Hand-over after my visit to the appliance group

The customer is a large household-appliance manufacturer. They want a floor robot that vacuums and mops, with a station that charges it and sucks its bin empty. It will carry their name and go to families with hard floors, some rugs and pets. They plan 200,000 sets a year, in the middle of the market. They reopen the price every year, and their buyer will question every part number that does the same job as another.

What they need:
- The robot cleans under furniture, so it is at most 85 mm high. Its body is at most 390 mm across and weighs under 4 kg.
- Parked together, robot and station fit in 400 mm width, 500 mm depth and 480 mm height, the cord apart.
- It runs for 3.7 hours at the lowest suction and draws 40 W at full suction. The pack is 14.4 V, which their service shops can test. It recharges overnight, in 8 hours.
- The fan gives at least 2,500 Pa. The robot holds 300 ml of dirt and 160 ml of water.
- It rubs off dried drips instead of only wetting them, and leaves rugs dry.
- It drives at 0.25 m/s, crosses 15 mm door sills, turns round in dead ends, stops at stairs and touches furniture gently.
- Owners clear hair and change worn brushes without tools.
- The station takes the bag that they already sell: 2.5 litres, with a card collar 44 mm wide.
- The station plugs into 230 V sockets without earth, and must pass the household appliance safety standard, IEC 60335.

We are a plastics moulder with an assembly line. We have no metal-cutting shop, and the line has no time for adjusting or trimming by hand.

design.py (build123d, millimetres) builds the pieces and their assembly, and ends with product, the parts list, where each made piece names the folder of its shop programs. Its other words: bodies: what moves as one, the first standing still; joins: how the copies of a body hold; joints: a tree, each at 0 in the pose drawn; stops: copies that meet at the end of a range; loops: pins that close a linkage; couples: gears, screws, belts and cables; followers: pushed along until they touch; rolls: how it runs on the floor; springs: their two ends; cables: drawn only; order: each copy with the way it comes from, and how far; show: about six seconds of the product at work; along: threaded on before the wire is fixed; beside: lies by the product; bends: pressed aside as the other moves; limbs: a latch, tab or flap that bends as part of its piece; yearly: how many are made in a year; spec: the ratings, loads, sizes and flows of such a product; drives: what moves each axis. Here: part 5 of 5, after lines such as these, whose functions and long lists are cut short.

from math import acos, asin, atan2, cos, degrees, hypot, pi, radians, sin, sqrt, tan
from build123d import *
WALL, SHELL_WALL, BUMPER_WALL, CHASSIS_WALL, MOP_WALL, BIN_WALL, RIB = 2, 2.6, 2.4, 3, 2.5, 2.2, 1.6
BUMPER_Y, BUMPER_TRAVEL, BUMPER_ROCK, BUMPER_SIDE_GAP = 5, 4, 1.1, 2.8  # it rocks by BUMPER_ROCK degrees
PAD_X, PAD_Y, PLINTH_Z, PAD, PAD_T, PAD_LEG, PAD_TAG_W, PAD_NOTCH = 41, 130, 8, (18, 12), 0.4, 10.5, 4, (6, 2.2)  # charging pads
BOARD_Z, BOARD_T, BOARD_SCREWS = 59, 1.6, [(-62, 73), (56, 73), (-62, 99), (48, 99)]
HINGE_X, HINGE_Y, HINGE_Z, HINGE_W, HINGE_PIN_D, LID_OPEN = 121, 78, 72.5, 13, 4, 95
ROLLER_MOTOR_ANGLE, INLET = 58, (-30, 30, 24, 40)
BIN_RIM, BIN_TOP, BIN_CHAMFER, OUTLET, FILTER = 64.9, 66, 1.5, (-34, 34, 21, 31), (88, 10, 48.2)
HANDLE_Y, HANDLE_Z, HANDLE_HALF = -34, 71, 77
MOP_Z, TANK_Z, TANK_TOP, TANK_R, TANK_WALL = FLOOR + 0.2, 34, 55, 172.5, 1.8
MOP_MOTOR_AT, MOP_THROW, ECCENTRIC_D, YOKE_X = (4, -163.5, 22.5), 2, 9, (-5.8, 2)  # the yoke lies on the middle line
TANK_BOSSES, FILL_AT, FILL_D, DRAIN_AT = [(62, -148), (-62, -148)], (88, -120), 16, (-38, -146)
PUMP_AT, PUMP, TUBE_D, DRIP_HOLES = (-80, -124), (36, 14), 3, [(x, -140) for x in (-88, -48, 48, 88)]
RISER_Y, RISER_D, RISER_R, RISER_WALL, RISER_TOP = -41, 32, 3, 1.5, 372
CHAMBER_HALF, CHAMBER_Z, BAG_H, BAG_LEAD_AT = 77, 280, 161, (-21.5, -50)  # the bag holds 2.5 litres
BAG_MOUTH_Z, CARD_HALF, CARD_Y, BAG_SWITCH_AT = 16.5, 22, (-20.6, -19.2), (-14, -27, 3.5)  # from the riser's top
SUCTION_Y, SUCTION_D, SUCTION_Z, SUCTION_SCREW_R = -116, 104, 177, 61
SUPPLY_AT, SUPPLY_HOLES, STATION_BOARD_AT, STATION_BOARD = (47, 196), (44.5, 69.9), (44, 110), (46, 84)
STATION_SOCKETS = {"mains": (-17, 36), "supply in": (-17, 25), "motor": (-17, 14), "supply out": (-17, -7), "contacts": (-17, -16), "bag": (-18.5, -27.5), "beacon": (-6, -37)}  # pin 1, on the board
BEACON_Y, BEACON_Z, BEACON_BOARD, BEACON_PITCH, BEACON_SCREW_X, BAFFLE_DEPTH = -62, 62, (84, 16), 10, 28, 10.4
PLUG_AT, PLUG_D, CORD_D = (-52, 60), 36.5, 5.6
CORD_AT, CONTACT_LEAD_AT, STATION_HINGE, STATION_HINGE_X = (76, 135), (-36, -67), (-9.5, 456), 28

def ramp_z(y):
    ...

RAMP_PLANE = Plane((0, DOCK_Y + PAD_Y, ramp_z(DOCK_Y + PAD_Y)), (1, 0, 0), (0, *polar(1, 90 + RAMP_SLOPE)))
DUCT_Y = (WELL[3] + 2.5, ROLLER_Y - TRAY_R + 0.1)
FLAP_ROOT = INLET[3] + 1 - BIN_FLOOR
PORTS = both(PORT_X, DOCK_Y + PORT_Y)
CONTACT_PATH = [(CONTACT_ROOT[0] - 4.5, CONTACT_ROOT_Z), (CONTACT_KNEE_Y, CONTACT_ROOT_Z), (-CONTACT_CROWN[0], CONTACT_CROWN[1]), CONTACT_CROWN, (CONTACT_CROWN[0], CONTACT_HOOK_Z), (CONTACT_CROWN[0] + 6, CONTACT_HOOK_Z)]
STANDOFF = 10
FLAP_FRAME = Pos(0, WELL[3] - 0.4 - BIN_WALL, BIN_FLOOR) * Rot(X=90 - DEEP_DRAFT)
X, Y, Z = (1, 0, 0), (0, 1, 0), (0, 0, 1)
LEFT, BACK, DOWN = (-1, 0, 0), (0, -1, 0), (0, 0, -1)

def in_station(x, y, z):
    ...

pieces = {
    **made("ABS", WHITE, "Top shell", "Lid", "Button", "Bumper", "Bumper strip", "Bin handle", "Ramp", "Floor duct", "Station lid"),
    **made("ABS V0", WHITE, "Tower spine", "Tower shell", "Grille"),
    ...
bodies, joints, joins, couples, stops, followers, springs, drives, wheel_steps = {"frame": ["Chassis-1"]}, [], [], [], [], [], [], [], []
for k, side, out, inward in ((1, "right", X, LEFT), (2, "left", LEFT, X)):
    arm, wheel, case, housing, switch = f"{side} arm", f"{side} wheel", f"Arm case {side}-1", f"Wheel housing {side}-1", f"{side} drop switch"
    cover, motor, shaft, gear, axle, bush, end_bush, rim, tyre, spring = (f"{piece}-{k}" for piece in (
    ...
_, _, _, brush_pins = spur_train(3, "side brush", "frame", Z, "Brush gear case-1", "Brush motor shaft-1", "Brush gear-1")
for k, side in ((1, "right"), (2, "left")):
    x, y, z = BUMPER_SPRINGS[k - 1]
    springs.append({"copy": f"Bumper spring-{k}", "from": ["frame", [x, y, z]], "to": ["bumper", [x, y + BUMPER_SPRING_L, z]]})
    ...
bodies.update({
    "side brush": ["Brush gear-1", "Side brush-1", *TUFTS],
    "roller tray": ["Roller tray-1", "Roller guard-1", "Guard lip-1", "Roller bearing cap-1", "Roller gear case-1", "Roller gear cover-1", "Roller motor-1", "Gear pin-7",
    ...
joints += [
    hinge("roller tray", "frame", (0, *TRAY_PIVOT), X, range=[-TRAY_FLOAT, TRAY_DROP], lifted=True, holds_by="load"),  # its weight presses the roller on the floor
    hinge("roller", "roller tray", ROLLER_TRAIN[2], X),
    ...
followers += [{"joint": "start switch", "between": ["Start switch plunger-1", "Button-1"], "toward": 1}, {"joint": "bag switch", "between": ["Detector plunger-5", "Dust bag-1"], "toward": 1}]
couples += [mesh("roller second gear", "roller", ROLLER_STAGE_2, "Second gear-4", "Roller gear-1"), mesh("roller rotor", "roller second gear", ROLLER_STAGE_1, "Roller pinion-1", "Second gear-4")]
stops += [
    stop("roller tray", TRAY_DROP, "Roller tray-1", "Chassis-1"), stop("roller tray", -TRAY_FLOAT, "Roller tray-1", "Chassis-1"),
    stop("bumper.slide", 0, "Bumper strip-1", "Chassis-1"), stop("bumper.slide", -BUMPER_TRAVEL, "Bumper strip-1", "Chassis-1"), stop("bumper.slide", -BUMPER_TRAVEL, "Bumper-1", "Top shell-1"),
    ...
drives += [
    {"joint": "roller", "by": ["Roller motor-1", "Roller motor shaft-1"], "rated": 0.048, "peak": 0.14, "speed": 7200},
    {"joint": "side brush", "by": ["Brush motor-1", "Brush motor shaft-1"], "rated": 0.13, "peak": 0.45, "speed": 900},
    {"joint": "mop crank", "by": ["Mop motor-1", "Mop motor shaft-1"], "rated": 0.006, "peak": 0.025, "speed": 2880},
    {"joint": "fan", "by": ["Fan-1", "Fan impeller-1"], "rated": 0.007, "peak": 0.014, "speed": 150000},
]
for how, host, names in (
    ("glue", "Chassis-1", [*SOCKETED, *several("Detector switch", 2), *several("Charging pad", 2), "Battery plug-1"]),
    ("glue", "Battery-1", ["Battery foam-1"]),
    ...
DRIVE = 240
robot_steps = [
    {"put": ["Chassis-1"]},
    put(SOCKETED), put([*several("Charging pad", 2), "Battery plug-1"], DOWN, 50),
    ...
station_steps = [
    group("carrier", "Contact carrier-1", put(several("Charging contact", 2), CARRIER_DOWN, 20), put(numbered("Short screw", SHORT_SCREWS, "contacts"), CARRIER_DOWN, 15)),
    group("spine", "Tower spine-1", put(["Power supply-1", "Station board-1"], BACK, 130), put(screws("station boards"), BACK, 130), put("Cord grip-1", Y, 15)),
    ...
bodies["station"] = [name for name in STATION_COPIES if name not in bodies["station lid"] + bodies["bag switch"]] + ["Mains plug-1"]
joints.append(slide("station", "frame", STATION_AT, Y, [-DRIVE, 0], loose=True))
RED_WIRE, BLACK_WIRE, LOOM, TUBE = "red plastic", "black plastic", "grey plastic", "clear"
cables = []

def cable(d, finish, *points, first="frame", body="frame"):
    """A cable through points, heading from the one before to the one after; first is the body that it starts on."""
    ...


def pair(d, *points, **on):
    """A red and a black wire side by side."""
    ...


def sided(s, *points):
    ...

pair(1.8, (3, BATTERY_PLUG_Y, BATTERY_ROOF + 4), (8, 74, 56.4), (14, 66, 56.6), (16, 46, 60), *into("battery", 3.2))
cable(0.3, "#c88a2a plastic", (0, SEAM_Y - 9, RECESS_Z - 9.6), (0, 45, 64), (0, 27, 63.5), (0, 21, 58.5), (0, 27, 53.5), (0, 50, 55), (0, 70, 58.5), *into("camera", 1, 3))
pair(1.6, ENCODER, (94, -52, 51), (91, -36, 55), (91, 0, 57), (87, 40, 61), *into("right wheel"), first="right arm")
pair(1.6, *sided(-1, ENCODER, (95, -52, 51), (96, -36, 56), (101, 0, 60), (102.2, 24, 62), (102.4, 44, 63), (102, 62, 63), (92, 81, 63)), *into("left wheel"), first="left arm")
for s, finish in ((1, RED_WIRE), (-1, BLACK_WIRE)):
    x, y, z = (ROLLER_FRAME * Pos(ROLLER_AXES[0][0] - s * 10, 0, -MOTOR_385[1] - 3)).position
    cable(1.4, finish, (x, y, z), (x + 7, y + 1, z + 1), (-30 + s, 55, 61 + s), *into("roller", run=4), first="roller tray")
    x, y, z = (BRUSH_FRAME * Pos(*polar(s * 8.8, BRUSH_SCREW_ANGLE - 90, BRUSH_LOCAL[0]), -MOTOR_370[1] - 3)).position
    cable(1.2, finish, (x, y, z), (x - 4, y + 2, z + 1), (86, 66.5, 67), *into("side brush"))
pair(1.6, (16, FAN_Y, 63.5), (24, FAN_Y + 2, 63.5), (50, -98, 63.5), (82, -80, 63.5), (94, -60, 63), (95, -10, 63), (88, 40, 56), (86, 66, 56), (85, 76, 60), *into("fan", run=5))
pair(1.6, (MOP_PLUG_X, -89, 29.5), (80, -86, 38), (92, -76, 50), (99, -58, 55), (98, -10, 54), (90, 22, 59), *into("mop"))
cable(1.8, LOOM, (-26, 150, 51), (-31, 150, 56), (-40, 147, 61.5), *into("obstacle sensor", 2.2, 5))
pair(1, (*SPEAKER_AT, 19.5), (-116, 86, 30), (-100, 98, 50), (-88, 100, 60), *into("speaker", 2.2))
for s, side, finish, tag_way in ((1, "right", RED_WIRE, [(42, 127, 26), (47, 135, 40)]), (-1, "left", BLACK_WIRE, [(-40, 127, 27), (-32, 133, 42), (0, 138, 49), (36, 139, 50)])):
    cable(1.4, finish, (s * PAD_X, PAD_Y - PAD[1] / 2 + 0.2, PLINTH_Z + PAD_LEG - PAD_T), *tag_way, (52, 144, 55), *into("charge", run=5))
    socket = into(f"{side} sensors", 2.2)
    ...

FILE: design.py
# In the mop module: the wires from the contact plate, and the water's way from the tank through the pump to four holes over the pad, in which the tube's ends are bonded.
#   The tube, with a bore of 1, forks on the middle line and again midway between each two holes, so that all four get the same share; its three tees are left out
NOZZLES = [(PUMP_AT[0] + PUMP[0] / 2 + 4, PUMP_AT[1] + s * 3.5, MOP_Z + WALL + 10) for s in (-1, 1)]
MIDDLE_TEE, SIDE_TEE = (0, -159.6, 32.3), ((DRIP_HOLES[2][0] + DRIP_HOLES[3][0]) / 2, DRIP_HOLES[2][1], 27.5)
pair(1, (82, -98.5, 28), (84, -103, 29), (86, -116, 30), (80, -130, 31), (66, -138, 31), (50, -148, 30), (37, -161, 25), (MOP_MOTOR_AT[0] + 24, *MOP_MOTOR_AT[1:]))
pair(1, (74, -98.5, 30), (74, -104, 31), (70, -117, 31.5), (54, -130, 32), (36, -146, 32.5), (18, -154.5, 32.5), (0, -156.5, 32.5), (-20, -154.5, 32.5), (-46, -150, 32), (-62, -140, 31), (-88, -136, 28), (-92, -131, 27))
cable(TUBE_D, TUBE, (*DRAIN_AT, TANK_Z - 4), (-40, -144, 23), (-46, -136, 22), (-52, -129, 26), NOZZLES[0])
cable(TUBE_D, TUBE, NOZZLES[1], (-52, -124.5, 29), (-47, -135, 30), (-42, -152, 27.5), (-32, -163, 28), (-18, -168, 31.3), (-9, -168.3, 32.3), (-3, -165, 32.3), MIDDLE_TEE)
for s, drips in ((1, DRIP_HOLES[2:]), (-1, DRIP_HOLES[:2])):
    cable(TUBE_D, TUBE, *sided(s, MIDDLE_TEE, (18, -159.6, 32.3), (42, -158.5, 32), (57, -157.5, 30.5), (66.5, -150.5, 29), SIDE_TEE))
    for x, y in drips:
        way = 1 if x > s * SIDE_TEE[0] else -1
        cable(TUBE_D, TUBE, *sided(s, SIDE_TEE), (x - 11 * way, y, 27), (x - 3.5 * way, y, 23.5), (x, y, MOP_Z + WALL), (x, y, MOP_Z))


def station_cable(d, finish, *points):
    cable(d, finish, *[in_station(*p) for p in points], first="station", body="station")


def station_pair(d, *points):
    pair(d, *[in_station(*p) for p in points], first="station", body="station")


def onto(socket, along):
    """The last two points of a cable that ends in a socket of the station's board."""
    x, z = STATION_SOCKETS[socket]
    return [(STATION_BOARD_AT[0] + x + along, -STANDOFF - BOARD_T - high, STATION_BOARD_AT[1] + z) for high in (18, 2)]


station_cable(CORD_D, "black rubber", (*PLUG_AT, PLUG_D / 2), (-52, 44, 20), (-38, 26, 36), (14, 30, 84), (64, 36, 126), (CORD_AT[0], 18, CORD_AT[1]), (CORD_AT[0], 6, CORD_AT[1]), (CORD_AT[0], -11, CORD_AT[1]))
station_pair(2.2, (CORD_AT[0], -9, CORD_AT[1]), (CORD_AT[0] - 1, -20, CORD_AT[1] + 1), (66, -36, 143), (42, -40, 148), *onto("mains", 4))
station_pair(1.8, (SUPPLY_AT[0] + 6, -STANDOFF - 11, SUPPLY_AT[1] - 33), (53, -34, 161), (48, -46, 150), (36, -42, 137), *onto("supply in", 4))
station_pair(2.2, (0, SUCTION_Y + 32.6, 189), (0, -79.5, 184), (0, -78.5, 175), (10, -68, 161), (26, -56, 146), (31, -42, 128), *onto("motor", 4))
station_pair(1.4, (SUPPLY_AT[0] - 6, -STANDOFF - 11, SUPPLY_AT[1] + 33), (38, -28, 230), (26, -26, 230), (14, -18, 229), (2, -14, 218), (0, -14, 170), (1, -14, 114), (13, -19, 104), (21, -29, 103), *onto("supply out", 1))
station_pair(1, (BAG_SWITCH_AT[0], RISER_Y + BAG_SWITCH_AT[1], RISER_TOP - 6.5), (-14.5, -67.5, 358), (-21, -62, 335), (*BAG_LEAD_AT, 300), (*BAG_LEAD_AT, 270), (-23, -40, 200), (-22, -22, 110), (-10, -14, 86), (12, -16, 80),
             (19, -30, 81), *onto("bag", 0.8))
station_pair(1.4, (BEACON_BOARD[0] / 2 - 4, BEACON_Y - 2.2, BEACON_Z), (BEACON_BOARD[0] / 2 + 5, BEACON_Y - 2.2, BEACON_Z), (53, -57, 63), (49, -44, 68), *onto("beacon", 3))
for s, finish in ((1, RED_WIRE), (-1, BLACK_WIRE)):
    tail = tuple(RAMP_PLANE.from_local_coords((s * PAD_X, *CONTACT_PATH[0])))
    station_cable(1.6, finish, tail, (s * 40, -183, 20), (s * 32, -182, 15), (s * 29, -165, 14), (s * 22 - 6, -112, 20), (s * 5 - 27, -80, 26), (CONTACT_LEAD_AT[0] + s, CONTACT_LEAD_AT[1] - 1, 36),
                  (CONTACT_LEAD_AT[0] + s, CONTACT_LEAD_AT[1], 45), (s - 35, -58, 50), (s - 28, -32, 60), (-12, -20, 76), (12, -20, 90), (21, -30, 93), *onto("contacts", 1.2))

product = {
    "name": "Robot vacuum and mop with self-emptying station",
    "yearly": 200000,
    "pieces": pieces,
    "bodies": bodies,
    "joins": joins,
    "joints": joints,
    "stops": stops,
    "couples": couples,
    "followers": followers,
    "loops": [{"between": ["mop plate", "mop crank"], "type": "slot", "at": [MOP_MOTOR_AT[0] - 5.5, MOP_MOTOR_AT[1], MOP_MOTOR_AT[2] + MOP_THROW], "axis": X, "along": Z}],
    "springs": springs,
    "bends": [["Inlet duct-1", "Roller tray-1"]],  # the bellows follows the tray, to which its front flange is bonded
    "limbs": [{"name": "inlet flap", "of": "Inlet flap-1", "box": [[-40, 0, -1], [40, FLAP_ROOT, 2]], "at": list((FLAP_FRAME * Pos(0, FLAP_ROOT, 0.25)).position), "axis": LEFT, "range": [0, 70]}],
    "drives": drives,
    "rolls": {"along": Y, "wheels": [["right wheel", "Tyre-1"], ["left wheel", "Tyre-2"], ["caster roller", "Caster roller-1"]]},
    "beside": ["Mains plug-1"],
    "cables": cables,
    "order": robot_steps + station_steps,
    "show": [
        {"move": {"roll": DRIVE, "station": -DRIVE, "roller": -2880, "side brush": 720, "mop crank": 2160, "fan": 3600}, "seconds": 3, "steady": True},
        {"move": {"bumper.slide": -BUMPER_TRAVEL / 2, "bumper.turn": BUMPER_ROCK}, "seconds": 0.4},
        {"move": {"bumper.slide": 0, "bumper.turn": 0, "roll": DRIVE - 80, "station": 80 - DRIVE, "caster": 180}, "seconds": 1},
        {"move": {"lid": LID_OPEN, "station lid": LID_OPEN}, "seconds": 1.2},
        {"move": {"bin handle": 90}, "seconds": 0.6},
    ],
    "spec": {"grams": 3300 + 3600, "volts": 14.4, "watts": 40, "run_hours": 3.7, "flows": [  # the masses of robot and station are estimates; 40 W at full suction, 3.7 hours at the lowest
        {"of": "air", "in": [0, DUCT_Y[1], (INLET[2] + INLET[3]) / 2], "out": [0, HANDLE_Y, BIN_TOP / 2], "open": {"inlet flap": 70}, "bore": 12},
        *[{"of": "air", "in": in_station(x, y, ramp_z(y)), "out": in_station(0, RISER_Y, RISER_TOP + 16), "bore": 12} for x, y in PORTS]]},
}
